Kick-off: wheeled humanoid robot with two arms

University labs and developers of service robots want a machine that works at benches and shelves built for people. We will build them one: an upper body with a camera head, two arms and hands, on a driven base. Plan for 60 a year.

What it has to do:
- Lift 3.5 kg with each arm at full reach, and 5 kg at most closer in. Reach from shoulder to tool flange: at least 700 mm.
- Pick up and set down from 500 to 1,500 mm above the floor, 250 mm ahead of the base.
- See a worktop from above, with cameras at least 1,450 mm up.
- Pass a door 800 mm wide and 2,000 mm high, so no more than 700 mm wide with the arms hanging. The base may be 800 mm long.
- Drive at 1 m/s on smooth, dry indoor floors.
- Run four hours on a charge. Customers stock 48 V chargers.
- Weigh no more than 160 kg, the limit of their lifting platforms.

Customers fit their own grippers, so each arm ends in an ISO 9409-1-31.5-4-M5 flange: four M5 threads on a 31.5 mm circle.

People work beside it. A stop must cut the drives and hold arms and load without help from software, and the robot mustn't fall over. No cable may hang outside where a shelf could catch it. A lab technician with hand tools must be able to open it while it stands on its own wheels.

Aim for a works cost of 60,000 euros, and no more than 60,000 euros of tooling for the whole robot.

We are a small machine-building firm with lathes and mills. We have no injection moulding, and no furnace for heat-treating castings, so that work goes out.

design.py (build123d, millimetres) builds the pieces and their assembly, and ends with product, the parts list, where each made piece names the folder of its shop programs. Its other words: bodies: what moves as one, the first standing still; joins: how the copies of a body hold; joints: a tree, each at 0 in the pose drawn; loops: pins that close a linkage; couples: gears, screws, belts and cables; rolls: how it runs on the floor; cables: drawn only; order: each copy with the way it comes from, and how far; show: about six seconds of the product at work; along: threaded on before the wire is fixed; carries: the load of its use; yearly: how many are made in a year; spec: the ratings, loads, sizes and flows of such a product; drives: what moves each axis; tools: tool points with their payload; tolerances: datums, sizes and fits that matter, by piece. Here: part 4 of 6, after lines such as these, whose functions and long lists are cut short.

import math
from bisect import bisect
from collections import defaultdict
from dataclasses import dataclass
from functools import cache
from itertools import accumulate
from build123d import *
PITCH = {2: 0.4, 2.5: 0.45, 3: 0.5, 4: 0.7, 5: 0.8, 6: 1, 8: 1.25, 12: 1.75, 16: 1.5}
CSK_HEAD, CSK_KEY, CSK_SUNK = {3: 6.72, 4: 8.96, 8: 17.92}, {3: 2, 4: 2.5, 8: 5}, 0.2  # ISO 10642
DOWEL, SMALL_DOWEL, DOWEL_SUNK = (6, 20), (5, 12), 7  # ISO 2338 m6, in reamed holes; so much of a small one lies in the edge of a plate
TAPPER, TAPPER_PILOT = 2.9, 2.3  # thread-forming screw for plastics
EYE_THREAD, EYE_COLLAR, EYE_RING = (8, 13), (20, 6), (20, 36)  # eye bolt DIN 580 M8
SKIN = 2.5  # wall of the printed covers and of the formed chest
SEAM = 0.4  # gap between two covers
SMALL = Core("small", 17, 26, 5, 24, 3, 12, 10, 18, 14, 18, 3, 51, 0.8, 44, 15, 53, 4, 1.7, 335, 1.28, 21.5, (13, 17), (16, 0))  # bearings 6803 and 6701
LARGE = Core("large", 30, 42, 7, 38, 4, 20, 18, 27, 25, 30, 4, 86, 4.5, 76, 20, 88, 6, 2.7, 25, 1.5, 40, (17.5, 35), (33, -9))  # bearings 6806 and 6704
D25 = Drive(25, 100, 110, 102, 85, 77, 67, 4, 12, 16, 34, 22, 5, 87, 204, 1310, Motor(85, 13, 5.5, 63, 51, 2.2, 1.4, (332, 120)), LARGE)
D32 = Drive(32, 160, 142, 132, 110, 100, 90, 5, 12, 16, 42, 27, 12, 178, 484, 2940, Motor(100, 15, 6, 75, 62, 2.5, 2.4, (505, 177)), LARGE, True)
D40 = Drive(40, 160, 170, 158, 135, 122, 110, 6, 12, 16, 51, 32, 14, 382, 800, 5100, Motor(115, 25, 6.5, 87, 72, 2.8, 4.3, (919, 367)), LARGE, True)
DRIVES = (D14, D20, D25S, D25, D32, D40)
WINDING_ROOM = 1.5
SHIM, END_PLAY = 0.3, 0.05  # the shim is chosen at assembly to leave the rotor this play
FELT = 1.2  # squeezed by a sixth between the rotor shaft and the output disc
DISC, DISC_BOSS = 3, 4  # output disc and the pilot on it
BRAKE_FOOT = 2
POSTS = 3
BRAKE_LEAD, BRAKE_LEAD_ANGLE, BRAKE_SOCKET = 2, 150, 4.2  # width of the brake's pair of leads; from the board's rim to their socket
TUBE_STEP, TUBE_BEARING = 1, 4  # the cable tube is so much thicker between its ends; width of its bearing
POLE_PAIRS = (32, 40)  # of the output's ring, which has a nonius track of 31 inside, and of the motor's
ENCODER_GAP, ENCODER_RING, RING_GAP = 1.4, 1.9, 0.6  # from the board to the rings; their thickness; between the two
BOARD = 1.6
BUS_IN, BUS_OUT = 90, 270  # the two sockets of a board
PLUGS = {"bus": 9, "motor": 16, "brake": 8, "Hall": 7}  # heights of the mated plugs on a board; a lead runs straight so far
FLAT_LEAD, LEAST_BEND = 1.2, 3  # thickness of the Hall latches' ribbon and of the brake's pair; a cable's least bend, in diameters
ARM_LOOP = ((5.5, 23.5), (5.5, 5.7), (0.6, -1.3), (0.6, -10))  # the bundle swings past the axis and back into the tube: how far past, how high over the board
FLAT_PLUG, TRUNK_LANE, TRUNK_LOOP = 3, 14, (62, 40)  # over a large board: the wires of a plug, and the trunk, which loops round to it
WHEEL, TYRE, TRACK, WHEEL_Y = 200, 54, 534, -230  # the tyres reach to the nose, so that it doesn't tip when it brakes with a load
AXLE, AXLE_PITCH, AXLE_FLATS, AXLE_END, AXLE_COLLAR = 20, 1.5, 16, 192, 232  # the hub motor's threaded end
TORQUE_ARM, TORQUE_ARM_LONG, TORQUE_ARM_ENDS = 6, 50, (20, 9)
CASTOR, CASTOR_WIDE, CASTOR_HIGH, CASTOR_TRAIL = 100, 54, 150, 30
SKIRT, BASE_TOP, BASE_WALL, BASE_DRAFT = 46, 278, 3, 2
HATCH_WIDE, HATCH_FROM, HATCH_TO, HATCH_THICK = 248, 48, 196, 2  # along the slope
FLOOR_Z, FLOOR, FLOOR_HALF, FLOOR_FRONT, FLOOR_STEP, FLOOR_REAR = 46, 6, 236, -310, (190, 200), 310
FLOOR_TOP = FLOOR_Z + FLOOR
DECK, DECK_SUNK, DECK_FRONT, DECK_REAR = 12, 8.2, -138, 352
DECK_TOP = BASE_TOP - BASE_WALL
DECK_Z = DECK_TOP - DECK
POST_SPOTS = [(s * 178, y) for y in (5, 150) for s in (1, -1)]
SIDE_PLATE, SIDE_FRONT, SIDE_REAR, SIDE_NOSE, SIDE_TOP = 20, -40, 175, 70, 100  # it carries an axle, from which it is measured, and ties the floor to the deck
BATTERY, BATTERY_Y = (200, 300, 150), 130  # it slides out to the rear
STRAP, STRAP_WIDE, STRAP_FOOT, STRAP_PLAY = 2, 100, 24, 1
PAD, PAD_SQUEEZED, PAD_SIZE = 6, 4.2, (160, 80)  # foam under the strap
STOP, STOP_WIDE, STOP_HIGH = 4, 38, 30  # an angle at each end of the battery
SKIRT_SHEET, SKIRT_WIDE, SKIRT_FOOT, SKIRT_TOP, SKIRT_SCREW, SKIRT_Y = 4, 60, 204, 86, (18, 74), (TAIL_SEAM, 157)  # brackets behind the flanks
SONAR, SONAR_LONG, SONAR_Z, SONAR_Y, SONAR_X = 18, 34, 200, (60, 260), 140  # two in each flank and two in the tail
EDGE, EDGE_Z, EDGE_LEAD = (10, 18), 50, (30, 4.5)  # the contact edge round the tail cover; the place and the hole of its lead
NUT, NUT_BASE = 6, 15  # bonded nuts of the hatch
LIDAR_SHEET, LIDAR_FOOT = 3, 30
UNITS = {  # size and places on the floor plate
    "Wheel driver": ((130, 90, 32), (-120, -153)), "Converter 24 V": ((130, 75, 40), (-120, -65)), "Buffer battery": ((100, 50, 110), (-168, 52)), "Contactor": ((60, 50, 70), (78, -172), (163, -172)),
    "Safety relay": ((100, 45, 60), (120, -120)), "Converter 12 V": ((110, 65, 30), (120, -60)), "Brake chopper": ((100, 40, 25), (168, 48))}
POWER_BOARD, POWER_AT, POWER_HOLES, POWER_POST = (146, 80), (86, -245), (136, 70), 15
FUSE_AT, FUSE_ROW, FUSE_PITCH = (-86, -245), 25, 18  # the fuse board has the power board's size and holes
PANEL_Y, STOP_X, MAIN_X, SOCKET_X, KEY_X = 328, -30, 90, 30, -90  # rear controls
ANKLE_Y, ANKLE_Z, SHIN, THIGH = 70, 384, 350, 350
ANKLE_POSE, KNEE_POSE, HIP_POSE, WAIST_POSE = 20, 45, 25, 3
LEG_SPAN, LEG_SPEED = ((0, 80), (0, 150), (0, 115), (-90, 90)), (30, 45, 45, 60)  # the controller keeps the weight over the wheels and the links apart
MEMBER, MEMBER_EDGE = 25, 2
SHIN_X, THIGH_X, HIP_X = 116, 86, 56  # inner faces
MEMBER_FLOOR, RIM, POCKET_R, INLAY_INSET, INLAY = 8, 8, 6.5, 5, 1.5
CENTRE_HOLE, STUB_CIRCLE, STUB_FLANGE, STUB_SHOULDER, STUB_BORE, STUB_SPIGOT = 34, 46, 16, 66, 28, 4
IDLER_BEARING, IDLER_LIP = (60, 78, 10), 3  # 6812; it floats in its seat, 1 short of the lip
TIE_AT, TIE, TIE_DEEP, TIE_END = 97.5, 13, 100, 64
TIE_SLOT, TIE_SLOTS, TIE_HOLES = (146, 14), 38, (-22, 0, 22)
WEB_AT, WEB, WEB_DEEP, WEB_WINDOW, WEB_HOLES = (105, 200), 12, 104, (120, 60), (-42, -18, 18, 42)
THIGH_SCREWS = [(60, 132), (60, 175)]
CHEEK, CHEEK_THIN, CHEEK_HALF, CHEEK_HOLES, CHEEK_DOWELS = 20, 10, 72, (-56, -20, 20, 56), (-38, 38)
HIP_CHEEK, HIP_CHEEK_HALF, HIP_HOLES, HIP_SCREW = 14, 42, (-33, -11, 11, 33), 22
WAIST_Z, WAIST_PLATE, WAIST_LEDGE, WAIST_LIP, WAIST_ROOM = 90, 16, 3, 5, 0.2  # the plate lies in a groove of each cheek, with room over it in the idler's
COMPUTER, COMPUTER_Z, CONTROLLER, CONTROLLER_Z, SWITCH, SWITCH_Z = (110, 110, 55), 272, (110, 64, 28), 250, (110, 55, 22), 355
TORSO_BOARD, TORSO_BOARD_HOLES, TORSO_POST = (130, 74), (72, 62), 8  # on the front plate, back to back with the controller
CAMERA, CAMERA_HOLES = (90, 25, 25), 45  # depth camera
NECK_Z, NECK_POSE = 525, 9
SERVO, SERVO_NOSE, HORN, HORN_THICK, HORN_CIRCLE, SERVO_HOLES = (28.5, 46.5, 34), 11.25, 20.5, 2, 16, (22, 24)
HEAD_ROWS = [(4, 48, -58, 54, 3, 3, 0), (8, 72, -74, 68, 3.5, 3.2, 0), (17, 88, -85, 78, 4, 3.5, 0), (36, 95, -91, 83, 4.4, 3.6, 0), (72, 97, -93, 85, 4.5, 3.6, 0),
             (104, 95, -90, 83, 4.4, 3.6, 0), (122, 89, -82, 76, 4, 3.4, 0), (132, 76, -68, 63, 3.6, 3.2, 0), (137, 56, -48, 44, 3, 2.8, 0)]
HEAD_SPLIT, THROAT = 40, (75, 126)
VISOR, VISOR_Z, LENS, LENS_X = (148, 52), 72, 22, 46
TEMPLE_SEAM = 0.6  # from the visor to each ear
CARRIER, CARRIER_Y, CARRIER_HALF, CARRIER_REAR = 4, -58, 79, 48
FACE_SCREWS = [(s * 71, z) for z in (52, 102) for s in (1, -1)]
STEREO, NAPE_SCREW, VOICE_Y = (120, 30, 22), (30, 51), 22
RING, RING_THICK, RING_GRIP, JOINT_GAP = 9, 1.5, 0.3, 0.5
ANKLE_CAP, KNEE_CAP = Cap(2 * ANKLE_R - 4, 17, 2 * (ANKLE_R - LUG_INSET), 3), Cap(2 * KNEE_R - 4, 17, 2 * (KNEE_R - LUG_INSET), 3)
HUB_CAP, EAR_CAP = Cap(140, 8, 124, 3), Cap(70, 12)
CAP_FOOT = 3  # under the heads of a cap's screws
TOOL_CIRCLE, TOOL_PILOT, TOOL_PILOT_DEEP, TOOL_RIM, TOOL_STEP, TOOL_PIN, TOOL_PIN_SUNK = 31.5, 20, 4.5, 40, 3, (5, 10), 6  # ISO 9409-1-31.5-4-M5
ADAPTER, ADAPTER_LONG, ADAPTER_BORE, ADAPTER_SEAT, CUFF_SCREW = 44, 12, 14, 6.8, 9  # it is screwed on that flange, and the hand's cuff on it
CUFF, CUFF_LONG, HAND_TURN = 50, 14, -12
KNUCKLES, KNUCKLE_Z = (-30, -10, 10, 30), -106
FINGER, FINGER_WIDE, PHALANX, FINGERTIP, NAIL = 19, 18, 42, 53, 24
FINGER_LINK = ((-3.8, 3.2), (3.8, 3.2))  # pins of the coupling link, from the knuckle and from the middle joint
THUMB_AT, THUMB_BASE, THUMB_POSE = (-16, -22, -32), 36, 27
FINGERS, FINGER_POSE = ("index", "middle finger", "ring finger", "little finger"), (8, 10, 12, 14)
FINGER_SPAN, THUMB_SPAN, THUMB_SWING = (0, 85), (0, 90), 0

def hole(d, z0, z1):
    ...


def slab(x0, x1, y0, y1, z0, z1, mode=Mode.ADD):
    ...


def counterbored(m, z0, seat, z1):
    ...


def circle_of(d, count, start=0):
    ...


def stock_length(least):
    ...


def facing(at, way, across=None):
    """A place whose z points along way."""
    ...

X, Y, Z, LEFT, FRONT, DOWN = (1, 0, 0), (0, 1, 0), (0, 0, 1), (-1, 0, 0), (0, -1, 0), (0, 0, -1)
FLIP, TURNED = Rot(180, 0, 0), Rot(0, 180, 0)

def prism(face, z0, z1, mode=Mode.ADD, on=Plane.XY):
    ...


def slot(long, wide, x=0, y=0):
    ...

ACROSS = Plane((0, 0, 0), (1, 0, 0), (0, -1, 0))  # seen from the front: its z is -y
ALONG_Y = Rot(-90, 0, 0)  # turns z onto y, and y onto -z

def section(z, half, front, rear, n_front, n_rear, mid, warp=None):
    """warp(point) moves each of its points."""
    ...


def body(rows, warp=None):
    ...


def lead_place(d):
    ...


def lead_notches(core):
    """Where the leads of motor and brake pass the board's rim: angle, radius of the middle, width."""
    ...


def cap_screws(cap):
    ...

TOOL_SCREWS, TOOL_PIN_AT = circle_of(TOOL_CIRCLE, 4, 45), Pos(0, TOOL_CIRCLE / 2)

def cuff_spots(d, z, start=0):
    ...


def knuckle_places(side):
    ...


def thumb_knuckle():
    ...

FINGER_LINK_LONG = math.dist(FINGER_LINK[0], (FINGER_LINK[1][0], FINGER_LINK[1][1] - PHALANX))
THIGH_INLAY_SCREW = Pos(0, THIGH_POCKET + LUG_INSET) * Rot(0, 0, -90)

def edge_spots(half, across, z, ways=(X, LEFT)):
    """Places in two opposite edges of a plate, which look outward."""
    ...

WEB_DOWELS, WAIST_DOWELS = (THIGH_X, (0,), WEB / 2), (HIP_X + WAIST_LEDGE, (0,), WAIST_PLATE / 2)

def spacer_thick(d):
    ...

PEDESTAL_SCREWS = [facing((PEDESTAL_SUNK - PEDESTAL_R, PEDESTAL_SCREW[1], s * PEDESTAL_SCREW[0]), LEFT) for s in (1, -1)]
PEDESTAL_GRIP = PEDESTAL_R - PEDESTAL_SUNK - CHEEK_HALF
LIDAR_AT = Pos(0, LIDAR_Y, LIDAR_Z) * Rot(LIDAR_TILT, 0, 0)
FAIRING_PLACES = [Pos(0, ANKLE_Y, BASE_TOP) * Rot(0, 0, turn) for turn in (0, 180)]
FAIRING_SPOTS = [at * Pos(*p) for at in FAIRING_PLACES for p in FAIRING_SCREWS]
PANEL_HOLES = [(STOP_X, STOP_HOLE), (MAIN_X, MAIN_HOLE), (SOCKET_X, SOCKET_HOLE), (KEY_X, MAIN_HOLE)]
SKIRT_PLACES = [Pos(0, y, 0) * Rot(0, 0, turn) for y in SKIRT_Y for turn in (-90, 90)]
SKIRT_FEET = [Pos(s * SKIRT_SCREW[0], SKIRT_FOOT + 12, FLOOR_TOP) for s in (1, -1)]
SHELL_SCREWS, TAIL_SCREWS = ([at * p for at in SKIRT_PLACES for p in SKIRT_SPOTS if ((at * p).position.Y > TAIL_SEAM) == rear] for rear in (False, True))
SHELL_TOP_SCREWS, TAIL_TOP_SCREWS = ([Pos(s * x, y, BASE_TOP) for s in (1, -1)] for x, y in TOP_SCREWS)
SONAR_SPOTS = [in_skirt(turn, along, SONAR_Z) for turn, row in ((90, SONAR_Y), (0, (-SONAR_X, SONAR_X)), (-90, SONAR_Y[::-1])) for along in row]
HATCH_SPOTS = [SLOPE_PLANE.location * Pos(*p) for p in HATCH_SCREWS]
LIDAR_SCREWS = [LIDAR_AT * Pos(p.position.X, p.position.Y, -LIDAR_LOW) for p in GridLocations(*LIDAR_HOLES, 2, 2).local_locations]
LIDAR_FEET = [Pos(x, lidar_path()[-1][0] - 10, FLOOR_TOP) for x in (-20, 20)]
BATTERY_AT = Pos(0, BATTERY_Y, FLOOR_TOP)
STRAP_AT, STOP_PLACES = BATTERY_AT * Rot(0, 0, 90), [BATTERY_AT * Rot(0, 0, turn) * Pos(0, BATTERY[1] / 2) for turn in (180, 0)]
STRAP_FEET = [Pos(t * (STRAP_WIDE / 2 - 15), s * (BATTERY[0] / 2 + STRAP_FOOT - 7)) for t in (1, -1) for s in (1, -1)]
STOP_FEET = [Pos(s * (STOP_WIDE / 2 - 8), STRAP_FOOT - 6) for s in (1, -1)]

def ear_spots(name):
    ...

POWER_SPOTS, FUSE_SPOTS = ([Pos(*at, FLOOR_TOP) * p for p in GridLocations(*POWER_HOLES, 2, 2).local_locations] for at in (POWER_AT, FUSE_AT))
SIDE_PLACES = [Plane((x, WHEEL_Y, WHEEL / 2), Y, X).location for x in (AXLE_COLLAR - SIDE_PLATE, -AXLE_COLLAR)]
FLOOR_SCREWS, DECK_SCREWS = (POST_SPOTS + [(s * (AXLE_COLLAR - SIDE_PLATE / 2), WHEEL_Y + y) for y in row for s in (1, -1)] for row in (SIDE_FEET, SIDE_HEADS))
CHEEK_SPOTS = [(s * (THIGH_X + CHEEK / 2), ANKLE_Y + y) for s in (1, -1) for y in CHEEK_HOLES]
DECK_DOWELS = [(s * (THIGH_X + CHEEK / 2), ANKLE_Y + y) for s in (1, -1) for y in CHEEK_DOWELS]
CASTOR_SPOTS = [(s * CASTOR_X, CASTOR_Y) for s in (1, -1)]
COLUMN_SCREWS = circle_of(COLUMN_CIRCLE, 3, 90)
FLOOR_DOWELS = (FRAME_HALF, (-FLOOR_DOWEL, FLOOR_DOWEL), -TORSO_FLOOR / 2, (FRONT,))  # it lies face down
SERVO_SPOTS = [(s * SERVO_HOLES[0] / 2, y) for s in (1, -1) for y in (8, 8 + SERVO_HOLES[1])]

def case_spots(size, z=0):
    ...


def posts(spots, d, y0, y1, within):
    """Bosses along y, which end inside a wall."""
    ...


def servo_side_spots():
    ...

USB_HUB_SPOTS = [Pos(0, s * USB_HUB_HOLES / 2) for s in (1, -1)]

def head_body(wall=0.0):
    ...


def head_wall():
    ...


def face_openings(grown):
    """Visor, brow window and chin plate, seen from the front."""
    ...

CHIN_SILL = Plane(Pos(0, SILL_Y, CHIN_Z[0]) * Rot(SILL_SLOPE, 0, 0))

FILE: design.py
def make_face_shell():
    inner = THROAT[0] / 2
    with BuildPart() as shell:
        add(head_wall())
        slab(-150, 150, -150, HEAD_SPLIT - SEAM / 2, -50, 200, Mode.INTERSECT)
        *windows, chin = face_openings(0.2)
        for opening, start in zip(windows, (70, 83)):
            prism(opening, start, 120, Mode.SUBTRACT, ACROSS)
        with BuildPart(mode=Mode.SUBTRACT):
            prism(chin, 62, 120, on=ACROSS)
            split(bisect_by=CHIN_SILL.offset(-0.1))
        with BuildPart(mode=Mode.SUBTRACT):
            _, half, front, rear, *rest = next(row for row in HEAD_ROWS if row[0] == VISOR_Z)
            slab(-150, 150, -150, -EAR_CAP.d / 2 - 1, VISOR_Z, VISOR_Z + TEMPLE_SEAM)
            extrude(Face(Wire(section(VISOR_Z, half - TEMPLE_SEAM, front + TEMPLE_SEAM, rear, *rest))), 1, both=True, mode=Mode.SUBTRACT)
        add(posts(FACE_SCREWS, 8, CARRIER_Y, -120, head_body(SKIN / 2)))
        with Locations(*[Pos(x, 0, z) * ALONG_Y for x, z in FACE_SCREWS]):
            hole(TAPPER_PILOT, CARRIER_Y, CARRIER_Y - 11)
        for s in (1, -1):  # lugs over the pitch axis
            for z, thick, long in ((5.5, 16, 56), (-2, 7, 38), (-10, 4.5, 28), (-15, 3, 10)):
                with BuildSketch(Plane.XY.offset(z)):
                    with Locations((s * (inner + 0.3 + thick / 2), 0)):
                        RectangleRounded(thick, long, 1.2)
            loft()
    return shell.part


def make_nape_shell():
    spots = [(s * NAPE_SCREW[0], NAPE_SCREW[1]) for s in (1, -1)]
    with BuildPart() as shell:
        add(head_wall())
        slab(-150, 150, HEAD_SPLIT + SEAM / 2, 150, -50, 200, Mode.INTERSECT)
        add(posts(spots, 10, CARRIER_REAR, 120, head_body(SKIN / 2)))
        with Locations(*[Pos(x, 0, z) * ALONG_Y for x, z in spots]):
            counterbored(3, 120, CARRIER_REAR + 3, CARRIER_REAR)
        prism(Sketch([slot(40, 3, 0, 72 + 7 * k).face() for k in range(4)]), -60, -120, Mode.SUBTRACT, ACROSS)  # the speaker's vents
    return shell.part


# ================================================================ putting it together
pieces, places, bodies = {}, defaultdict(list), defaultdict(list, base=[])
joins, joints, couples, loops, drives, cables, tools = [], [], [], [], [], [], []


def point(frame, *p):
    return [round(v, 10) for v in (frame * Pos(*(p or (0, 0, 0)))).position]


def heading(frame, way=Z):
    return [round(v, 12) for v in ((frame * Pos(*way)).position - frame.position).normalized()]


def put(piece, at, body):
    places[piece].append(at)
    bodies[body].append(f"{piece}-{len(places[piece])}")
    return bodies[body][-1]

class Bench:
    """A list of assembly steps. Each copy comes in along a direction of its own place."""

    def __init__(self, body):
        self.body, self.steps = body, []

    def step(self, names, frame, way, travel):
        self.steps.append({"put": names, "from": heading(frame, way), "travel": travel})
        return names

    def fit(self, piece, at, way=Z, travel=150, body=None):
        return self.step([put(piece, at, body or self.body)], at, way, travel)[0]

    def unit(self, parts, at, way=Z, travel=150):
        """A bought unit of several (piece, body)."""
        return self.step([put(piece, at, body) for piece, body in parts], at, way, travel)

    def several(self, piece, spots, body=None, travel=80):
        names = [put(piece, at, body or self.body) for at in spots]
        ways = [tuple(heading(at)) for at in spots]
        for way in dict.fromkeys(ways):
            self.steps.append({"put": [n for n, w in zip(names, ways) if w == way], "from": list(way), "travel": travel})
        return names

    def screws(self, m, grip, spots, body=None, bite=1.7, length=None):
        length = length or stock_length(grip + bite * m)
        pieces[f"Screw M{m}x{length}"] = {"bought": f"ISO4762 M{m}x{length}", "finish": "blackened steel"}
        return self.several(f"Screw M{m}x{length}", spots, body, length + 15)

    def buttons(self, length, spots):
        pieces[f"Button screw M3x{length}"] = {"bought": f"ISO7380 M3x{length}", "finish": "blackened steel"}
        return self.several(f"Button screw M3x{length}", spots, None, length + 15)

    def countersunk(self, m, grip, spots):
        length = stock_length(grip + 1.6 * m)
        pieces[f"Countersunk screw M{m}x{length}"] = {"bought": f"ISO10642 M{m}x{length}", "finish": "blackened steel"}
        return self.several(f"Countersunk screw M{m}x{length}", spots, None, length + 15)

    def dowels(self, size, sunk, spots, host, body=None):
        """Pressed so deep into their host; each place lies on its face and looks outward."""
        name = "{}x{}".format(*size)
        pieces[f"Dowel {name}"] = {"bought": f"ISO2338 {name}", "finish": "bright steel"}
        joins.extend([dowel, host, "press"] for dowel in self.several(f"Dowel {name}", [at * Pos(0, 0, -sunk) for at in spots], body, 30))

    def tappers(self, length, spots):
        pieces[f"Tapping screw {length}"] = {"bought": f"TAPPING {TAPPER}x{length}", "finish": "zinc steel"}
        return self.several(f"Tapping screw {length}", spots, None, length + 15)

    def cap(self, name, cap, at, under=0, body=None):
        self.fit(name, at, travel=40, body=body)
        self.screws(cap.screw, CAP_FOOT + under, [at * p * Pos(0, 0, CAP_FOOT) for p in cap_screws(cap)], body)

    def group(self, name, bench, frame, way=Z, travel=200):
        self.steps.append({"group": name, "steps": bench.steps})
        self.step([f"@{name}"], frame, way, travel)


def made(name, material, finish, **more):
    pieces[name] = {"folder": name.lower().replace(" ", "_"), "material": material, "finish": finish, **more}


def bought(name, what, material, finish, grams, **more):
    pieces[name] = {"bought": what, "material": material, "finish": finish, "grams": grams, **more}


def threads(m, spots, depth, male=False):
    """Threads that run down from each place."""
    return [{"male": male, "d": m, "pitch": PITCH[m], "from": point(at), "to": point(at, 0, 0, -depth)} for at in spots]


def hinge(name, on, moves, frame, way=Z, span=None, drawn=0, **more):
    joints.append({"name": name, "type": "hinge", "on": on, "moves": moves, "at": point(frame), "axis": heading(frame, way), **({"range": [a - drawn for a in span]} if span else {}), **more})


def stops(body, frame, *corners):
    return [(body, (frame * Pos(*p)).position) for p in corners]


def cable(d, finish, corners):
    """A cable along a line of (body, corner); each corner is rounded."""
    spots = [p for _, p in corners]
    ways, runs = [(b - a).normalized() for a, b in zip(spots, spots[1:])], [(b - a).length for a, b in zip(spots, spots[1:])]
    halves = [0, *(math.tan(math.radians(a.get_angle(b)) / 2) for a, b in zip(ways, ways[1:])), 0]
    through = [(corners[0][0], spots[0], ways[0])]
    for k in range(1, len(spots) - 1):
        r = min(CABLE_BEND * d, *(runs[i] / (halves[i] + halves[i + 1] + 1e-6) for i in (k - 1, k)))
        through += [(corners[k][0], spots[k] + way * ways[i] * r * halves[k], ways[i]) for way, i in ((-1, k - 1), (1, k))]
    through.append((corners[-1][0], spots[-1], ways[-1]))
    kept = [a for a, b in zip(through, through[1:]) if (a[1] - b[1]).length > 0.5] + through[-1:]
    cables.append({"d": d, "finish": finish, "through": [[body, [round(v, 2) for v in p], [round(v, 4) for v in way]] for body, p, way in kept]})


def flank(frame, side, x):
    """A place at one side of a frame, which looks outward with its y up."""
    return frame * facing((side * x, 0, 0), (side, 0, 0), (0, side, 0))


CABLE_BEND = 3.6  # diameters
ALU, STEEL, NYLON = "aluminium 6061-T6", "steel C45", "PA12"
WHITE, BLUE, DARK, ANODISED = "#f4f4f2 paint", "#1d4f9f paint", "#232323 paint", "aluminium"

for c in (SMALL, LARGE):
    sized = f"{c.journal} x {c.bearing} x {c.bearing_wide}"
    for ring, grams in (("inner", 3), ("outer", 5)):
        bought(f"Rotor bearing {c.name} {ring}", "BEARING 6803" if c is SMALL else f"thin section bearing {sized}, radial, 2.9 kN", "bearing steel", "bright steel", grams * (1 if c is SMALL else 3))
        bought(f"Tube bearing {c.name} {ring}", f"thin section bearing {6701 if c is SMALL else 6704}, {c.tube} x {c.tube_bearing} x {TUBE_BEARING}, radial, shielded", "bearing steel", "bright steel",
               grams * (0.4 if c is SMALL else 0.7))
    bought(f"Shaft seal {c.name}", f"radial shaft seal {c.journal} x {c.seal} x {c.seal_wide}, NBR", "rubber NBR", "black rubber", 2)
    bought(f"Bearing shim {c.name}", f"shim ring {c.bearing - 4} x {c.bearing} x {SHIM}", "steel DC01", "bright steel", 0.3 if c is SMALL else 0.6)
    bought(f"Felt ring {c.name}", f"felt sealing washer {c.tube + TUBE_STEP} x {c.journal - 1} x {FELT}", "felt", "grey felt", 0.1)
    brake = f"spring-applied brake {c.brake_torque} N m, 24 V {7 if c is SMALL else 18} W, hollow, bore {c.journal}, {c.brake} x {c.post - 4}"
    bought(f"Brake {c.name}", brake, "mild steel S235", "zinc steel", 95 if c is SMALL else 450)
    bought(f"Brake disc {c.name}", brake, "steel with linings", "black plastic", 8 if c is SMALL else 30)
    bought(f"Motor encoder ring {c.name}", f"magnetic encoder ring {c.rings[1]}, {POLE_PAIRS[1]} pole pairs, poles {c.pole} wide", "steel with ferrite rubber", "black plastic", 4 if c is SMALL else 5)
    bought(f"Output encoder ring {c.name}", f"magnetic encoder ring {c.rings[0]}, bore {c.tube}, absolute: nonius tracks of {POLE_PAIRS[0]} and {POLE_PAIRS[0] - 1} pole pairs, poles {c.pole} wide",
           "steel with ferrite rubber", "black plastic", 5 if c is SMALL else 6)
    bought("Lead bush" + " large" * (c is LARGE), f"flanged rubber grommet for a {c.lead_hole} mm hole, bore {c.lead}, 6 long", "rubber", "black rubber", 0.1 if c is SMALL else 0.2)
    made(f"Encoder hub {c.name}", ALU, ANODISED)
    bought(f"Board post {c.name}", f"male-female hexagon standoff M3 x {c.post} + 6, 5.5 across flats, brass", "brass", "brass", 3,
           threads=threads(3, [Pos()], 6, True) + threads(3, [Pos(0, 0, c.post)], 7))
    made(f"Drive board {c.name}", "FR4", "green")
for d in DRIVES:
    gear = f"strain wave reducer, hat unit {d.size} with crossed roller bearing and seal, {d.ratio} to 1, {d.rated} N m"
    bought(f"Gear ring {d.name}", gear, "bearing steel", "grey steel", round(0.5 * d.grams))
    bought(f"Gear output {d.name}", gear, "bearing steel", "bright steel", round(0.4 * d.grams), threads=threads(d.bolt, d.out_holes, 3 * d.bolt))
    bought(f"Wave generator {d.name}", gear, "bearing steel", "bright steel", round(0.1 * d.grams))
    motor = f"frameless torque motor {d.motor.d} x {d.motor.stack}, bore {d.motor.bore}, {d.motor.torque} N m, 48 V, with three Hall latches potted in the stator's slots"
    bought(f"Stator {d.name}", motor, "laminated silicon steel and copper", "copper", d.motor.grams[0])
    bought(f"Rotor {d.name}", motor, "steel ring with neodymium magnets", "nickel", d.motor.grams[1])
    for part in ("Housing", "Front plate", "Output disc", "Cable tube"):
        made(f"{part} {d.name}", ALU, ANODISED)
    made(f"Rotor shaft {d.name}", STEEL, "blackened steel")


def build_drive(name, d, at, out, fixed, moving, span, drawn, speed, sense=1, rides=False):
    """The bench on which one joint drive is built. Its housing lies at 'at' on the body 'fixed', and its output at 'out' on 'moving'.
    sense -1: the output turns about -z as the angle grows. rides: the housing belongs to the link that is moved."""
    c, spin, bench = d.core, f"{name} rotor", Bench(fixed)
    bearing = [(f"Rotor bearing {c.name} outer", fixed), (f"Rotor bearing {c.name} inner", spin)]
    housing = bench.fit(f"Housing {d.name}", at)
    stator = bench.fit(f"Stator {d.name}", at * Pos(0, 0, d.z_stack))
    rear, _ = bench.unit(bearing, at * Pos(0, 0, d.z_floor - c.bearing_wide))
    spindle = Bench(spin)
    shaft = spindle.fit(f"Rotor shaft {d.name}", at)
    rotor = spindle.fit(f"Rotor {d.name}", at * Pos(0, 0, d.z_stack), DOWN)
    bench.group(f"{name} spindle", spindle, at)
    front, _ = bench.unit(bearing, at * Pos(0, 0, d.z_front))
    bench.fit(f"Bearing shim {c.name}", at * Pos(0, 0, d.z_front + c.bearing_wide))
    plate = bench.fit(f"Front plate {d.name}", at)
    seal = bench.fit(f"Shaft seal {c.name}", at * Pos(0, 0, d.z_front + c.bearing_wide + SHIM + 0.5))
    _, output, cam = bench.step([put(f"Gear ring {d.name}", at, fixed), put(f"Gear output {d.name}", out, moving), put(f"Wave generator {d.name}", at, spin)], at, Z, 150)
    hollow, rim = Bench(moving), Bench(spin)
    bush = bench.fit("Lead bush" + " large" * (c is LARGE), at * lead_place(d) * Pos(0, 0, d.z_back), DOWN, 30)
    bench.unit([(f"Brake {c.name}", fixed), (f"Brake disc {c.name}", spin)], at * Pos(0, 0, d.z_back), DOWN)
    bench.several(f"Board post {c.name}", [at * p * Pos(0, 0, d.z_back - BRAKE_FOOT) * FLIP for p in circle_of(c.post_circle, POSTS)])
    tracks = at * Pos(0, 0, d.z_board + ENCODER_GAP)
    hub, fast = rim.fit(f"Encoder hub {c.name}", tracks), rim.fit(f"Motor encoder ring {c.name}", tracks, DOWN)
    bench.group(f"{name} encoder hub", rim, at, DOWN)  # pressed while the shaft's front end is still open to an anvil
    disc = hollow.fit(f"Output disc {d.name}", out)
    felt = hollow.fit(f"Felt ring {c.name}", out * Pos(0, 0, -DISC), DOWN)
    tube = hollow.fit(f"Cable tube {d.name}", out, DOWN)
    bench.group(f"{name} tube", hollow, out)
    _, steady = bench.unit([(f"Tube bearing {c.name} outer", spin), (f"Tube bearing {c.name} inner", moving)], tracks * Pos(0, 0, ENCODER_RING), DOWN)
    slow = bench.fit(f"Output encoder ring {c.name}", tracks, DOWN, body=moving)
    bench.fit(f"Drive board {c.name}", at * Pos(0, 0, d.z_board) * FLIP)
    bench.screws(3, BOARD, [at * p * Pos(0, 0, d.z_board - BOARD) * FLIP for p in circle_of(c.post_circle, POSTS)], bite=1.4)
    # Wave generator, output disc and output ring are set with a retaining compound that lets go cold; ring, bearing and hub are pulled off for a new brake.
    joins.extend([*pair, "glue"] for pair in ((stator, housing), (rotor, shaft), (cam, shaft), (disc, output), (felt, disc), (fast, hub), (slow, tube)))
    joins.extend([*pair, "press"] for pair in ((rear, housing), (front, plate), (seal, plate), (bush, housing), (tube, disc), (hub, shaft), (steady, tube)))
    hinge(name, *((moving, fixed) if rides else (fixed, moving)), at, (0, 0, -sense if rides else sense), span, drawn)
    hinge(spin, fixed, spin, at, (0, 0, sense))
    couples.append({"follows": spin, "drive": name, "ratio": d.ratio + 1, "between": [cam, output], "unit": True})
    drives.append({"joint": name, "by": [stator, rotor], "rated": d.rated, "peak": d.peak, "speed": speed, "brake": True})
    wire_drive(d, at, fixed)
    return bench


def wire_drive(d, at, body):
    """The three phases (0.75 mm2 each, or 2.5 on a large drive) and the Hall ribbon leave the winding in one sleeve, straight through the bush. They go on flat
    and, like the brake's pair, pass a notch in the board's rim to their sockets on its outer face."""
    c, face, (motor, brake) = d.core, d.z_board - BOARD, lead_notches(d.core)

    def from_winding(aside):
        steps = ((d.z_floor + WINDING_ROOM, d.lead_r), (d.z_back - 5, d.lead_r), (d.z_board + 9, max(d.lead_r, motor[1])))
        return [plug(d, motor[0], face - z, r, aside) for z, r in steps]

    def down_into(socket, kind, thick, start):
        z = face - PLUGS[kind] - LEAST_BEND * thick
        return [(*start[:2], z), (*socket, z), (*socket, face - PLUGS[kind]), (*socket, face)]

    (phases, halls), (x, y) = map(from_winding, (-0.8, 1) if c is SMALL else (-0.2, -2.3)), c.motor_socket
    if c is SMALL:
        phases += [(*phases[-1][:2], face - 3), *down_into(c.motor_socket, "motor", c.phase, plug(d, motor[0] - 15, 0, 14))]
    else:
        phases += [(*p, face - FLAT_PLUG) for p in (phases[-1][:2], (50, 57), (x, 57), (x, y))]
    cable(c.phase, "orange plastic", stops(body, at, *phases))
    cable(FLAT_LEAD, "grey plastic", stops(body, at, *halls, *down_into(c.hall_socket, "Hall", FLAT_LEAD, halls[-1])))
    start = plug(d, brake[0], -BOARD - 6, brake[1])
    cable(FLAT_LEAD, "red plastic", stops(body, at, start, *down_into((BRAKE_SOCKET - c.board / 2, 0), "brake", FLAT_LEAD, start)))


def ring_screws(bench, d, at, over=0, body=None):
    """Through what lies over the gear's ring, the ring, the front plate and, unless it is tapped, the housing's flange."""
    grip = over + d.z_ring - (d.z_face if d.hung else d.z_seat)
    bench.screws(d.bolt, grip, [at * p * Pos(0, 0, d.z_ring + over) for p in d.ring_holes], body, 1.6)


def output_screws(bench, d, out, grip, body, bite=1.3):
    bench.screws(d.bolt, grip, [out * p * Pos(0, 0, grip) for p in d.out_screws], body, bite)


def plug(d, turn, high=0, r=None, aside=0):
    """A point over a drive's board, in the drive's frame; without r, at the mouth of a bus socket."""
    x, y, _ = (Rot(0, 0, turn) * Pos(d.core.socket if r is None else r, aside)).position
    return x, y, d.z_board - BOARD - high


def plugged(d, turn, thick):
    """Straight out of the upright plug in a bus socket, to the corner of the first bend."""
    return [plug(d, turn, high) for high in (0, PLUGS["bus"], PLUGS["bus"] + LEAST_BEND * thick)]


def through_tube(d, at, body, turn=BUS_OUT, off=0, lane=TRUNK_LANE):
    """From a socket of a drive's board, in a loop, into its cable tube, off the axis."""
    if d.core is SMALL:
        return stops(body, at, plug(d, turn), plug(d, turn, ARM_LOOP[0][1]), *(plug(d, turn, high, -past) for past, high in ARM_LOOP))
    out, aside = TRUNK_LOOP
    return stops(body, at, plug(d, turn, FLAT_PLUG), plug(d, turn, FLAT_PLUG, out), *(plug(d, turn, lane, *p) for p in ((out, aside), (out / 2, aside), (off, 0))))


# ================================================================ the pieces of base, leg, torso, head and arms
for name in ("Deck plate", "Post", "Castor column", "Side plate", "Pedestal cheek", "Pedestal idler cheek", "Hip cheek", "Hip idler cheek", "Waist plate", "Thigh web", "Output spacer 32", "Output spacer 40", "Shin tie",
             "Torso floor", "Front torso plate", "Rear torso plate", "Shoulder block", "Neck plate", "Twist hub 25S", "Twist hub 20", "Twist hub 14", "Hand adapter", "Horn spacer"):
    made(name, ALU, ANODISED)
for name in ("Shin member", "Thigh plate", "Thigh idler plate", "Wrist cheek", "Wrist barrel"):
    made(name, ALU, WHITE)
for name, finish in (("Shin inlay", WHITE), ("Thigh inlay", WHITE), ("Lidar bracket", ANODISED), ("Battery strap", ANODISED), ("Battery stop", ANODISED), ("Skirt bracket", ANODISED), ("Neck post", ANODISED), ("Head yoke", ANODISED),
                     ("Button bracket", ANODISED)):
    made(name, "aluminium 5052-H32", finish)
for name, finish in (("Shoulder link", DARK), ("Upper arm", WHITE), ("Elbow link", WHITE), ("Forearm", WHITE), ("Wrist link", WHITE), ("Wrist bracket", WHITE)):
    made(name, "aluminium A356", finish)  # the raw castings go out to be solution treated and aged to T6, and are machined after that
for name in ("Left fender", "Right fender", "Fairing", "Hatch", "Pedestal cover", "Front thigh cover", "Rear thigh cover", "Face shell", "Nape shell", "Chin plate"):
    made(name, NYLON, WHITE)
for name in ("Hub cap", "Ankle cap", "Knee cap", "Ear cap", "Shoulder cap", "Elbow cap", "Barrel cap", "Bracket cap", "Wrist cover", "Chest side A", "Chest side B"):
    made(name, NYLON, BLUE)
for name in ("Upper ring", "Lower ring"):
    made(name, NYLON, BLUE, flexible=True)
for name in ("Hip cover", "Neck cover"):
    made(name, NYLON, DARK)
made("Visor", "resin", "#141414 plastic")  # the lenses look through its two holes
for name in ("Brow window", "Chest window"):
    made(name, "acrylic", "#141414 plastic")  # flat cast sheet, a dark grade that passes infrared
for name in ("Stub axle", "Trunnion", "Crank"):
    made(name, STEEL, "blackened steel")
made("Crank pin", "alloy steel 42CrMo4", "bright steel")
made("Floor plate", "mild steel S235", DARK)
made("Torque arm", "mild steel S235", "zinc steel")
for name in ("Base shell", "Tail cover", "Chest shell", "Back shell"):
    made(name, "ABS", WHITE)
for name in ("Head carrier", "Lower chest anchor", "Upper chest anchor", "Lower back anchor", "Upper back anchor"):
    made(name, NYLON, "light grey plastic")
made("Wrist rod", "phosphor bronze", "bronze")
for name in ("Power board", "Fuse board", "Torso board"):
    made(name, "FR4", "green")
bought("Board post short", f"male-female hexagon standoff M3 x {TORSO_POST} + 4, 5.5 across flats, brass", "brass", "brass", 2, threads=threads(3, [Pos()], 4, True) + threads(3, [Pos(0, 0, TORSO_POST)], 5))
bought("Eye bolt", "eye bolt DIN 580 M8, 140 kg", "steel C15", "zinc steel", 60, threads=threads(EYE_THREAD[0], [Pos()], EYE_THREAD[1], True))
pieces["Axle nut"] = {"bought": f"ISO4035 M{AXLE}x{AXLE_PITCH}", "finish": "zinc steel"}

for ring, share in (("inner", 0.4), ("outer", 0.6)):
    bought(f"Idler bearing {ring}", "thin section bearing 6812, 60 x 78 x 10, radial, sealed, 11.9 kN", "bearing steel", "bright steel", round(104 * share))
    bought(f"Wrist bearing {ring}", "BEARING 6805", "bearing steel", "bright steel", round(22 * share))
HUB_MOTOR = "hub servo motor with tyre 200 x 54, 48 V, 350 W, 12 N m rated, 30 peak, encoder and brake of 12 N m, axle M20 x 1.5 with flats"
bought("Wheel axle", HUB_MOTOR, "steel and copper", "grey steel", 2900,
       threads=[{"male": True, "d": AXLE, "pitch": AXLE_PITCH, "from": [0, 0, AXLE_COLLAR - SIDE_PLATE], "to": [0, 0, AXLE_END]}])
bought("Wheel rim", HUB_MOTOR, "aluminium with magnets", DARK, 1500, threads=threads(3, [Pos(0, 0, (TRACK + TYRE) / 2) * p for p in cap_screws(HUB_CAP)], 7.5))
bought("Tyre", HUB_MOTOR, "rubber", "black rubber", 750)
STEM_CASTOR = f"spring-loaded swivel stem castor M12, wheel {CASTOR} x {CASTOR_WIDE} polyurethane, 150 kg, 12 travel"
bought("Castor stem", STEM_CASTOR, "steel", "zinc steel", 150, threads=threads(12, [Pos(0, 0, 20)], 20, True))
bought("Castor fork", STEM_CASTOR, "steel", "blackened steel", 800)
bought("Castor wheel", STEM_CASTOR, "polyurethane on nylon", "black plastic", 380)
bought("Battery", "lithium-ion battery 48 V 50 Ah, 13 x 10 cells 21700, with protection board, thermistor, 60 A fuse, remote switch input, "
       "and a charging port with its own 15 A fuse that is dead without a charger",
       "steel case with cells", "dark grey paint", 14500)
bought("Battery pad", f"self-adhesive foam pad {PAD_SIZE[0]} x {PAD_SIZE[1]} x {PAD}, EPDM", "foam", "black rubber", 10)
bought("Bonded nut", f"bonding nut M3 on a base plate {NUT_BASE}", "stainless steel 304", "bright steel", 2, threads=threads(3, [Pos()], NUT))
for name, what, grams in (("Wheel driver", "two-axis servo driver 48 V, 2 x 15 A, CAN, with a halt input and a hard-wired input that releases the brakes", 450),
                          ("Safety relay", "two-channel safety relay 24 V with feedback loop, an instant contact and two delayed ones of 6 A", 220),
                          ("Contactor", "two-pole DC contactor module 48 V 100 A with precharge and a mirror contact, coil 24 V 2 W", 430),
                          ("Converter 24 V", "DC-DC converter 48 V to 24 V 20 A, short-circuit proof, output diode", 650), ("Converter 12 V", "DC-DC converter 48 V to 12 V 20 A, short-circuit proof", 380),
                          ("Buffer battery", "buffer battery module 24 V 2.5 Ah, lithium iron phosphate, with charger, protection board, thermistor and 10 A fuse", 900),
                          ("Brake chopper", "brake chopper 56 V with resistor 200 W", 260)):
    bought(name, what, "aluminium case", "dark grey paint", grams)
bought("Lidar", "dome lidar 360 x 59 degrees, 12 V 6.5 W, Ethernet, with inertial unit", "aluminium and glass", "black plastic", 265, threads=threads(3, [LIDAR_AT.inverse() * p * FLIP for p in LIDAR_SCREWS], 8))
bought("Contact edge", f"self-adhesive safety contact edge {EDGE[0]} x {EDGE[1]}, 1.3 m, two opening contacts 24 V", "rubber EPDM", "black rubber", 150)
PANEL_PARTS = {"Stop button": ("emergency stop button 22 mm, twist release, two contacts 24 V 3 A", "red plastic", 22), "Main switch": ("main switch 22 mm, 48 V 10 A, latching", "bright steel", 22),
               "Charging socket": ("charging socket 20 mm with sealing cap, keyed, 58 V 15 A, with a pilot contact", "black plastic", 20),
               "Key switch": ("key switch 22 mm, three positions, the last with spring return, two opening and two closing contacts 24 V 10 A", "bright steel", 22),
               "Release button": ("push button 22 mm, momentary, 24 V 6 A", "yellow plastic", 22),
               "Sonar": ("ultrasonic range sensor M18, 12 V 0.4 W, CAN, 0.03 to 2 m, beam 120 x 60 degrees", "black plastic", SONAR)}
for name, (what, finish, thread) in PANEL_PARTS.items():
    bought(name, what, "plastic and brass", finish, 55, threads=[{"male": True, "d": thread, "pitch": 1, "from": [0, 0, 0], "to": [0, 0, -14]}])
    bought(f"Panel nut {thread}", f"panel nut M{thread} x 1", "brass", "nickel", 6, threads=[{"male": False, "d": thread, "pitch": 1, "from": [0, 0, 0], "to": [0, 0, -4]}])
CASES = {"Computer": (COMPUTER, "perception computer 12 V 60 W, two USB, Ethernet, two fan outputs", 880), "Controller": (CONTROLLER, "real-time motion controller 24 V 10 W, Ethernet, two CAN FD, RS485, halt input", 260),
         "Network switch": (SWITCH, "Ethernet switch, five ports, 12 V 3 W", 140)}
for name, (size, what, grams) in CASES.items():
    bought(name, what, "aluminium case", "dark grey paint", grams, threads=threads(3, [Pos(*p) * FLIP for p in case_spots(size)], 8))
CAMERA_THREADS = threads(3, [Pos(s * CAMERA_HOLES / 2, 0) * FLIP for s in (1, -1)], 8)
bought("Fan", "fan 60 x 15, 12 V 1.5 W", "plastic", "black plastic", 35)
bought("Depth camera", "depth camera 90 x 25 x 25, USB 5 V 3.5 W", "aluminium and glass", "dark grey paint", 75, threads=CAMERA_THREADS)
bought("Stereo camera", "stereo camera, base 92, USB 5 V 2 W", "aluminium and glass", "#2a2c30 plastic", 70, threads=CAMERA_THREADS)
bought("USB hub", "USB 3 hub, four ports of 5 V 1.5 A, powered from 12 V", "aluminium case", "dark grey paint", 25, threads=threads(3, [p * FLIP for p in USB_HUB_SPOTS], 7))
bought("Voice module", "microphone array with speaker, USB 5 V 3 W", "plastic", "black plastic", 25)
BUS_SERVO = "bus servo 28.5 x 46.5 x 34, 12 V, 4.1 N m stall, 353 to 1, absolute encoder"
bought("Servo case", BUS_SERVO, "aluminium and plastic", "black plastic", 74, threads=threads(2.5, [Pos(*p) * FLIP for p in SERVO_SPOTS], 6) + threads(2.5, servo_side_spots(), 5))
HORN_THREADS = [threads(2, [at * p for p in circle_of(HORN_CIRCLE, 4, 45)], HORN_THICK + 0.8) for at in (Pos(0, 0, SERVO[2] + HORN_THICK + 1), FLIP * Pos(0, 0, HORN_THICK + 1))]
bought("Servo horn", BUS_SERVO, "aluminium", ANODISED, 8, threads=HORN_THREADS[0])
bought("Servo horn with idler", BUS_SERVO, "aluminium", ANODISED, 10, threads=HORN_THREADS[0] + HORN_THREADS[1])
HAND = "five-finger hand, six lead screw actuators, 24 V 2 A, CAN FD, 15 N a finger, 540 g at most"
for name in ("Left palm", "Right palm"):
    bought(name, HAND, "aluminium and plastic", WHITE, 365)
for name, material, finish, grams in (("Thumb base", "PA6-GF30", WHITE, 35), ("Phalanx", "PA6-GF30", "#55565a plastic", 14), ("Fingertip", "acetal (POM)", "#55565a plastic", 11), ("Nail", "ABS", "#f4f4f2 plastic", 2),
                                      ("Finger link", "stainless steel 304", "bright steel", 1)):
    bought(name, HAND, material, finish, grams)

# ================================================================ where the links stand
ANKLE_AT = Pos(0, ANKLE_Y, ANKLE_Z)
SHIN_AT = ANKLE_AT * Rot(ANKLE_POSE, 0, 0)
THIGH_AT = SHIN_AT * Pos(0, 0, SHIN) * Rot(-KNEE_POSE, 0, 0)
HIP_AT = THIGH_AT * Pos(0, 0, THIGH) * Rot(HIP_POSE, 0, 0)
TORSO_AT = HIP_AT * Rot(0, 0, WAIST_POSE)
NECK_AT = TORSO_AT * Pos(0, 0, NECK_Z) * Rot(0, 0, NECK_POSE)
ANKLE_DRIVE, KNEE_DRIVE, HIP_DRIVE = flank(ANKLE_AT, 1, THIGH_X - D40.z_ring), flank(THIGH_AT, 1, THIGH_X - D32.z_ring), flank(HIP_AT, 1, HIP_X - D32.z_ring)
WAIST_AT = TORSO_AT * Pos(0, 0, WAIST_Z) * FLIP
WAIST_DRIVE = WAIST_AT * Rot(0, 0, 90)  # its sockets look to the sides
SIDES = {"left": 1, "right": -1}


# ================================================================ base
def battery_stop(line, at, way):
    line.fit("Battery stop", at, way, 60)
    line.screws(5, STOP, [at * p * Pos(0, 0, STOP) for p in STOP_FEET], bite=1.2)


def build_wheel(line, side, place):
    """A hub motor's axle goes through its side plate and the torque arm, and a nut draws its collar against the plate."""
    s, wheel, bench = SIDES[side], f"{side} wheel", Bench("base")
    at = flank(Pos(0, WHEEL_Y, WHEEL / 2), s, 0)
    inside = at * Pos(0, 0, AXLE_COLLAR - SIDE_PLATE) * TURNED
    bench.fit("Side plate", place)
    axle, rim, _ = bench.unit([("Wheel axle", "base"), ("Wheel rim", wheel), ("Tyre", wheel)], at)
    bench.fit("Torque arm", inside, travel=40)
    bench.fit("Axle nut", inside * Pos(0, 0, TORQUE_ARM), travel=30)
    bench.screws(6, TORQUE_ARM, [inside * Pos(0, TORQUE_ARM_LONG, TORQUE_ARM)], length=20)
    bench.cap("Hub cap", HUB_CAP, at * Pos(0, 0, (TRACK + TYRE) / 2), body=wheel)
    line.group(wheel, bench, Pos(), travel=250)
    hinge(wheel, "base", wheel, at, (0, 0, s))
    drives.append({"joint": wheel, "by": [axle, rim], "rated": 12, "peak": 30, "speed": 860, "brake": True})


def build_chassis(line):
    line.fit("Floor plate", Pos(0, 0, FLOOR_Z))
    line.several("Post", [Pos(*p, FLOOR_TOP) for p in POST_SPOTS], travel=250)
    for side, place in zip(SIDES, SIDE_PLACES):
        build_wheel(line, side, place)
    line.countersunk(8, FLOOR, [Pos(*p, FLOOR_Z + CSK_SUNK) * FLIP for p in FLOOR_SCREWS])
    for name, (_, *spots) in UNITS.items():
        line.several(name, [Pos(*at, FLOOR_TOP) for at in spots], travel=150)
    line.screws(4, 3, [p * Pos(0, 0, 3) for name in UNITS for p in ear_spots(name)], bite=1.25)
    for name, at, spots in (("Power board", POWER_AT, POWER_SPOTS), ("Fuse board", FUSE_AT, FUSE_SPOTS)):
        line.several("Board post small", spots)
        line.fit(name, Pos(*at, FLOOR_TOP + POWER_POST))
        line.screws(3, BOARD, [p * Pos(0, 0, POWER_POST + BOARD) for p in spots], bite=1.4)
    hoop = Bench("base")
    joins.append([hoop.fit("Battery strap", STRAP_AT), hoop.fit("Battery pad", BATTERY_AT * Pos(0, 0, BATTERY[2] + PAD_SQUEEZED), DOWN, 170), "glue"])
    line.group("strap", hoop, Pos(), travel=250)
    line.screws(4, STRAP, [STRAP_AT * p * Pos(0, 0, STRAP) for p in STRAP_FEET], bite=1.5)
    battery_stop(line, STOP_PLACES[0], Z)
    line.several("Skirt bracket", SKIRT_PLACES)
    line.screws(4, SKIRT_SHEET, [at * p * Pos(0, 0, SKIRT_SHEET) for at in SKIRT_PLACES for p in SKIRT_FEET], bite=1.5)
    mast = Bench("base")
    mast.fit("Lidar bracket", Pos())
    mast.fit("Lidar", LIDAR_AT)
    mast.screws(3, LIDAR_SHEET, [p * Pos(0, 0, -LIDAR_SHEET) * FLIP for p in LIDAR_SCREWS])
    line.group("lidar", mast, Pos(), travel=250)
    line.screws(4, LIDAR_SHEET, [p * Pos(0, 0, LIDAR_SHEET) for p in LIDAR_FEET], bite=1.25)


def stub_axle(bench, at, fixed, moving):
    """Its bearing is pressed on first, and then slides into a cheek or plate, where it finds its own place along the axis."""
    stub = Bench(moving)
    axle = stub.fit("Stub axle", at)
    _, inner = stub.unit([("Idler bearing outer", fixed), ("Idler bearing inner", moving)], at * Pos(0, 0, -STUB_FLANGE - IDLER_BEARING[2]), DOWN, 40)
    joins.append([axle, inner, "press"])
    bench.group(f"{fixed} idler", stub, at, travel=35)

def build_deck():
    deck, pedestal = Bench("base"), Bench("base")
    plate = deck.fit("Deck plate", Pos(0, 0, DECK_Z))
    deck.dowels(DOWEL, DECK, [Pos(*p, DECK_TOP) for p in DECK_DOWELS], plate)
    pedestal.fit("Pedestal cheek", flank(ANKLE_AT, 1, THIGH_X))
    drive = build_drive("ankle", D40, ANKLE_DRIVE, flank(SHIN_AT, 1, THIGH_X - D40.z_ring), "base", "shin", LEG_SPAN[0], ANKLE_POSE, LEG_SPEED[0])
    pedestal.group("ankle drive", drive, ANKLE_DRIVE, DOWN)
    ring_screws(pedestal, D40, ANKLE_DRIVE, CHEEK_THIN)
    deck.group("pedestal", pedestal, Pos())
    deck.fit("Pedestal idler cheek", flank(ANKLE_AT, -1, THIGH_X), Y)
    deck.screws(8, DECK, [Pos(*p, DECK_Z) * FLIP for p in CHEEK_SPOTS], bite=1.5)
    for name, spot in zip(SIDES, CASTOR_SPOTS):
        at, fork, wheel = Pos(*spot, CASTOR_HIGH), f"{name} castor", f"{name} castor wheel"
        deck.fit("Castor column", at, DOWN)
        deck.screws(8, DECK - DECK_SUNK, [Pos(*spot, DECK_TOP - DECK_SUNK) * p for p in COLUMN_SCREWS])
        deck.unit([("Castor stem", "base"), ("Castor fork", fork), ("Castor wheel", wheel)], at, DOWN)
        hinge(fork, "base", fork, at)
        hinge(wheel, fork, wheel, at * Pos(0, CASTOR_TRAIL, CASTOR / 2 - CASTOR_HIGH), X)
    return deck


def build_base(line):
    build_chassis(line)
    line.group("deck", build_deck(), Pos(), travel=300)
    line.screws(8, DECK - DECK_SUNK, [Pos(*p, DECK_TOP - DECK_SUNK) for p in DECK_SCREWS])


def close_base(line):
    """Shell, battery and tail cover go on last, with the robot on its wheels, as they do after a repair."""
    line.body = "base"
    hood = Bench("base")
    shell = hood.fit("Base shell", Pos())
    for name, s in SIDES.items():
        joins.append([hood.fit(f"{name.capitalize()} fender", Pos(), (s, 0, 0)), shell, "glue"])
    for spot in HATCH_SPOTS:
        joins.append([hood.fit("Bonded nut", spot * Pos(0, 0, -BASE_WALL), DOWN, 20), shell, "glue"])
    line.steps += [{"group": "hood", "steps": hood.steps}, {"put": ["@hood"], "path": [[0, -6, 0], [0, 0, 110], [0, -24, 50], [0, -400, 0]]}]
    line.buttons(8, SHELL_SCREWS + SHELL_TOP_SCREWS)
    line.fit("Hatch", Pos(), heading(LIDAR_AT), 80)
    line.buttons(10, [p * Pos(0, 0, HATCH_THICK) for p in HATCH_SPOTS])
    line.fit("Battery", BATTERY_AT, Y, 400)
    battery_stop(line, STOP_PLACES[1], Y)
    tail = Bench("base")
    cover = tail.fit("Tail cover", Pos())
    joins.append([tail.fit("Contact edge", Pos(), Y, 400), cover, "glue"])
    for name, at in [(name, Pos(x, PANEL_Y, BASE_TOP)) for name, (x, _) in zip(PANEL_PARTS, PANEL_HOLES)] + [("Sonar", at) for at in SONAR_SPOTS]:
        panel_part(tail, name, at, BASE_WALL)
    line.group("tail", tail, Pos(), Y, 450)
    line.buttons(8, TAIL_SCREWS + TAIL_TOP_SCREWS)
    line.several("Fairing", FAIRING_PLACES)
    line.screws(4, 3 + BASE_WALL, [p * Pos(0, 0, 3) for p in FAIRING_SPOTS])


def panel_part(bench, name, at, panel):
    bench.fit(name, at, travel=60)
    bench.fit(f"Panel nut {PANEL_PARTS[name][2]}", at * Pos(0, 0, -panel), DOWN, 60)


# ================================================================ leg
def cover_halves(bench, piece, frame, spots, grip):
    """Two equal halves, from the front and from behind."""
    for s in (1, -1):
        half = flank(frame, s, 0)
        bench.fit(piece, half, LEFT)
        bench.screws(3, grip, [half * p for p in spots])


def joint_screws(bench, d, at, side, body):
    """Through a member into the drive's output or the stub axle; 'at' lies on the member's inner face."""
    if side > 0:
        output_screws(bench, d, at * Pos(0, 0, -spacer_thick(d)), spacer_thick(d) + MEMBER_FLOOR, body)
    else:
        bench.screws(6, MEMBER_FLOOR, [at * p * Pos(0, 0, MEMBER_FLOOR) for p in circle_of(STUB_CIRCLE, 4, 45)], body)


def build_hip():
    hip, waist = Bench("hip"), Bench("torso")
    out, waist_out = flank(THIGH_AT * Pos(0, 0, THIGH), 1, HIP_X - D32.z_ring), HIP_AT * Pos(0, 0, WAIST_Z) * FLIP
    seat = WAIST_AT * Pos(0, 0, D25.z_seat)
    floor = waist.fit("Torso floor", seat)
    waist.dowels(SMALL_DOWEL, DOWEL_SUNK, [seat * p for p in edge_spots(*FLOOR_DOWELS)], floor)
    waist.group("waist drive", build_drive("waist", D25, WAIST_DRIVE, waist_out, "torso", "hip", LEG_SPAN[3], WAIST_POSE, LEG_SPEED[3], rides=True), WAIST_DRIVE)
    ring_screws(waist, D25, WAIST_DRIVE)
    plate = waist.fit("Waist plate", waist_out, body="hip")
    waist.dowels(SMALL_DOWEL, DOWEL_SUNK, [waist_out * p for p in edge_spots(*WAIST_DOWELS)], plate, "hip")
    output_screws(waist, D25, waist_out, WAIST_PLATE - 5, "hip", bite=2)
    hip.fit("Hip cheek", flank(HIP_AT, 1, HIP_X))
    hip.group("hip drive", build_drive("hip", D32, HIP_DRIVE, out, "hip", "thigh", LEG_SPAN[2], HIP_POSE, LEG_SPEED[2], -1, True), HIP_DRIVE, DOWN)
    ring_screws(hip, D32, HIP_DRIVE, HIP_CHEEK)
    hip.group("waist", waist, HIP_AT, LEFT)
    sunk, row = HIP_CHEEK - 6.2, WAIST_Z - WAIST_PLATE / 2
    for s in (1, -1):
        if s < 0:
            hip.fit("Hip idler cheek", flank(HIP_AT, s, HIP_X))
        hip.screws(6, sunk - WAIST_LEDGE, [flank(HIP_AT, s, HIP_X) * Pos(x, row, sunk) for x in HIP_HOLES])
    cover_halves(hip, "Hip cover", HIP_AT, [Pos(-HIP_SCREW, row) * turn * Pos(0, 0, HIP_X + HIP_CHEEK + 4) for turn in (Pos(), FLIP)], 4)
    hip.fit("Output spacer 32", out, body="thigh")
    stub_axle(hip, flank(THIGH_AT * Pos(0, 0, THIGH), -1, THIGH_X), "hip", "thigh")
    return hip


def build_thigh():
    thigh, out = Bench("thigh"), flank(SHIN_AT * Pos(0, 0, SHIN), 1, THIGH_X - D32.z_ring)
    plates = {s: flank(THIGH_AT, s, THIGH_X) for s in (1, -1)}
    thigh.fit("Thigh plate", plates[1])
    thigh.group("knee drive", build_drive("knee", D32, KNEE_DRIVE, out, "thigh", "shin", LEG_SPAN[1], KNEE_POSE, LEG_SPEED[1], rides=True), KNEE_DRIVE, DOWN)
    ring_screws(thigh, D32, KNEE_DRIVE, CHEEK_THIN)
    for name, z in zip(("lower web", "upper web"), WEB_AT):
        web, at = Bench("thigh"), THIGH_AT * Pos(0, 0, z - WEB / 2)
        web.dowels(DOWEL, DOWEL[1] - MEMBER_FLOOR, [at * p for p in edge_spots(*WEB_DOWELS)], web.fit("Thigh web", at))
        thigh.group(name, web, at, LEFT)
    for s, at in plates.items():
        if s < 0:
            thigh.fit("Thigh idler plate", at)
        thigh.screws(6, MEMBER_FLOOR, [at * Pos(x, y, MEMBER_FLOOR) for y in WEB_AT for x in WEB_HOLES])
        if s > 0:
            thigh.group("hip", build_hip(), THIGH_AT, LEFT, 300)
        joint_screws(thigh, D32, at * Pos(0, THIGH), s, "thigh")
    tilt = math.radians(KNEE_POSE - ANKLE_POSE)
    thigh.fit("Front thigh cover", flank(THIGH_AT, 1, 0), (-math.cos(tilt), -math.sin(tilt), 0), 200)
    thigh.fit("Rear thigh cover", flank(THIGH_AT, 1, 0), X)
    for at in plates.values():
        thigh.tappers(16, [at * Pos(s * x, y, MEMBER_FLOOR) for x, y in THIGH_SCREWS for s in (1, -1)])
        thigh.fit("Thigh inlay", at * Pos(0, 0, MEMBER - INLAY), travel=30)
        thigh.buttons(8, [at * THIGH_INLAY_SCREW * Pos(0, 0, MEMBER)])
        thigh.cap("Knee cap", KNEE_CAP, at * Pos(0, THIGH, MEMBER), INLAY)
    thigh.fit("Output spacer 32", out, body="shin")
    stub_axle(thigh, flank(SHIN_AT * Pos(0, 0, SHIN), -1, SHIN_X), "thigh", "shin")
    return thigh


def build_leg(line):
    cover_halves(line, "Pedestal cover", ANKLE_AT, PEDESTAL_SCREWS, PEDESTAL_GRIP)
    line.body = "shin"
    line.fit("Output spacer 40", flank(SHIN_AT, 1, THIGH_X - D40.z_ring), travel=30)
    stub_axle(line, flank(SHIN_AT, -1, SHIN_X), "base", "shin")
    for s in (1, -1):
        at = flank(SHIN_AT, s, SHIN_X)
        line.fit("Shin member", at, travel=10)
        joint_screws(line, D40, at, s, "shin")
        if s > 0:
            line.fit("Shin tie", SHIN_AT * Pos(0, 0, TIE_AT - TIE / 2))
        line.screws(6, MEMBER_FLOOR, [at * Pos(x, TIE_AT, MEMBER_FLOOR) for x in TIE_HOLES])
        if s > 0:
            line.group("thigh", build_thigh(), SHIN_AT, LEFT, 300)
        joint_screws(line, D32, at * Pos(0, SHIN), s, "shin")
        line.fit("Shin inlay", at * Pos(0, 0, MEMBER - INLAY), travel=10)
        line.cap("Ankle cap", ANKLE_CAP, at * Pos(0, 0, MEMBER) * Rot(0, 0, 180), INLAY)
        line.cap("Knee cap", KNEE_CAP, at * Pos(0, SHIN, MEMBER), INLAY)


# ================================================================ hand and arm
def build_finger(name, palm, palm_body, knuckle, bend):
    """The copies of one finger. A link across the phalanx curls the tip as the knuckle bends."""
    root, pin = (Vector(x, 0, z) for x, z in FINGER_LINK)
    middle = (Rot(0, bend, 0) * Pos(0, 0, -PHALANX)).position
    back = root - middle
    curl = math.atan2(back.X, back.Z) + math.acos((back.length ** 2 + pin.length ** 2 - FINGER_LINK_LONG ** 2) / (2 * back.length * pin.length)) - math.atan2(pin.X, pin.Z)
    tip = Pos(middle) * Rot(0, math.degrees(curl), 0)
    rise = root - (tip * Pos(pin)).position
    link = knuckle * Pos(root) * Rot(0, math.degrees(math.atan2(rise.X, rise.Z)), 0)
    parts = [put("Phalanx", knuckle * Rot(0, bend, 0), name), put("Finger link", link, f"{name} link"), put("Fingertip", knuckle * tip, f"{name} tip"), put("Nail", knuckle * tip, f"{name} tip")]
    hinge(name, palm_body, name, knuckle, Y, FINGER_SPAN, bend)
    hinge(f"{name} tip", name, f"{name} tip", knuckle * tip, Y)
    hinge(f"{name} link", palm_body, f"{name} link", link, Y)
    loops.append({"between": [f"{name} link", f"{name} tip"], "at": point(knuckle * tip, *pin), "axis": heading(knuckle, Y)})
    drives.append({"joint": name, "by": [palm, parts[0]], "rated": 1.5, "peak": 2.2, "speed": 90})
    return parts


def build_hand(bench, side, bracket, flange):
    """Like any tool, its adapter is pinned and screwed on from outside."""
    s, hand = SIDES[side], f"{side} hand"
    bench.dowels(TOOL_PIN, TOOL_PIN_SUNK, [flange * TOOL_PIN_AT], bracket)
    bench.fit("Hand adapter", flange, travel=40)
    bench.screws(5, ADAPTER_SEAT, [flange * p * Pos(0, 0, ADAPTER_SEAT) for p in TOOL_SCREWS])
    at = flange * Plane((0, 0, 0), (0, -s, 0), DOWN).location * Rot(0, 0, s * HAND_TURN)
    palm = put(f"{side.capitalize()} palm", at, hand)
    thumb_at = at * Pos(s * THUMB_AT[0], *THUMB_AT[1:]) * Rot(0, 0, 90 - 90 * s + s * THUMB_SWING)
    thumb = put("Thumb base", thumb_at, f"{side} thumb base")
    hinge(f"{side} thumb swing", hand, f"{side} thumb base", thumb_at, (0, 0, s), THUMB_SPAN, THUMB_SWING)
    drives.append({"joint": f"{side} thumb swing", "by": [palm, thumb], "rated": 1, "peak": 1.5, "speed": 90})
    parts = [palm, thumb, *build_finger(f"{side} thumb", thumb, f"{side} thumb base", thumb_at * thumb_knuckle(), THUMB_POSE)]
    for finger, knuckle, bend in zip(FINGERS, knuckle_places(s), FINGER_POSE):
        parts += build_finger(f"{side} {finger}", palm, hand, at * knuckle, bend)
    bench.step(parts, at, DOWN, 50)
    bench.countersunk(3, (CUFF - ADAPTER) / 2, [flange * p for p in cuff_spots(CUFF - 2 * CSK_SUNK, CUFF_SCREW)])
    tools.append({"on": palm, "at": point(at, -30 * s, 0, KNUCKLE_Z), "payload_kg": 3.5})


def bend_drive(link, frame):
    return frame * facing((0, link.output, 0), FRONT)


def hub_on(link, frame):
    return frame * Pos(0, 0, link.end) * TURNED


def twist_drive(link, frame):
    return frame * Pos(0, 0, link.end + JOINT_GAP) * Rot(0, 0, 180)
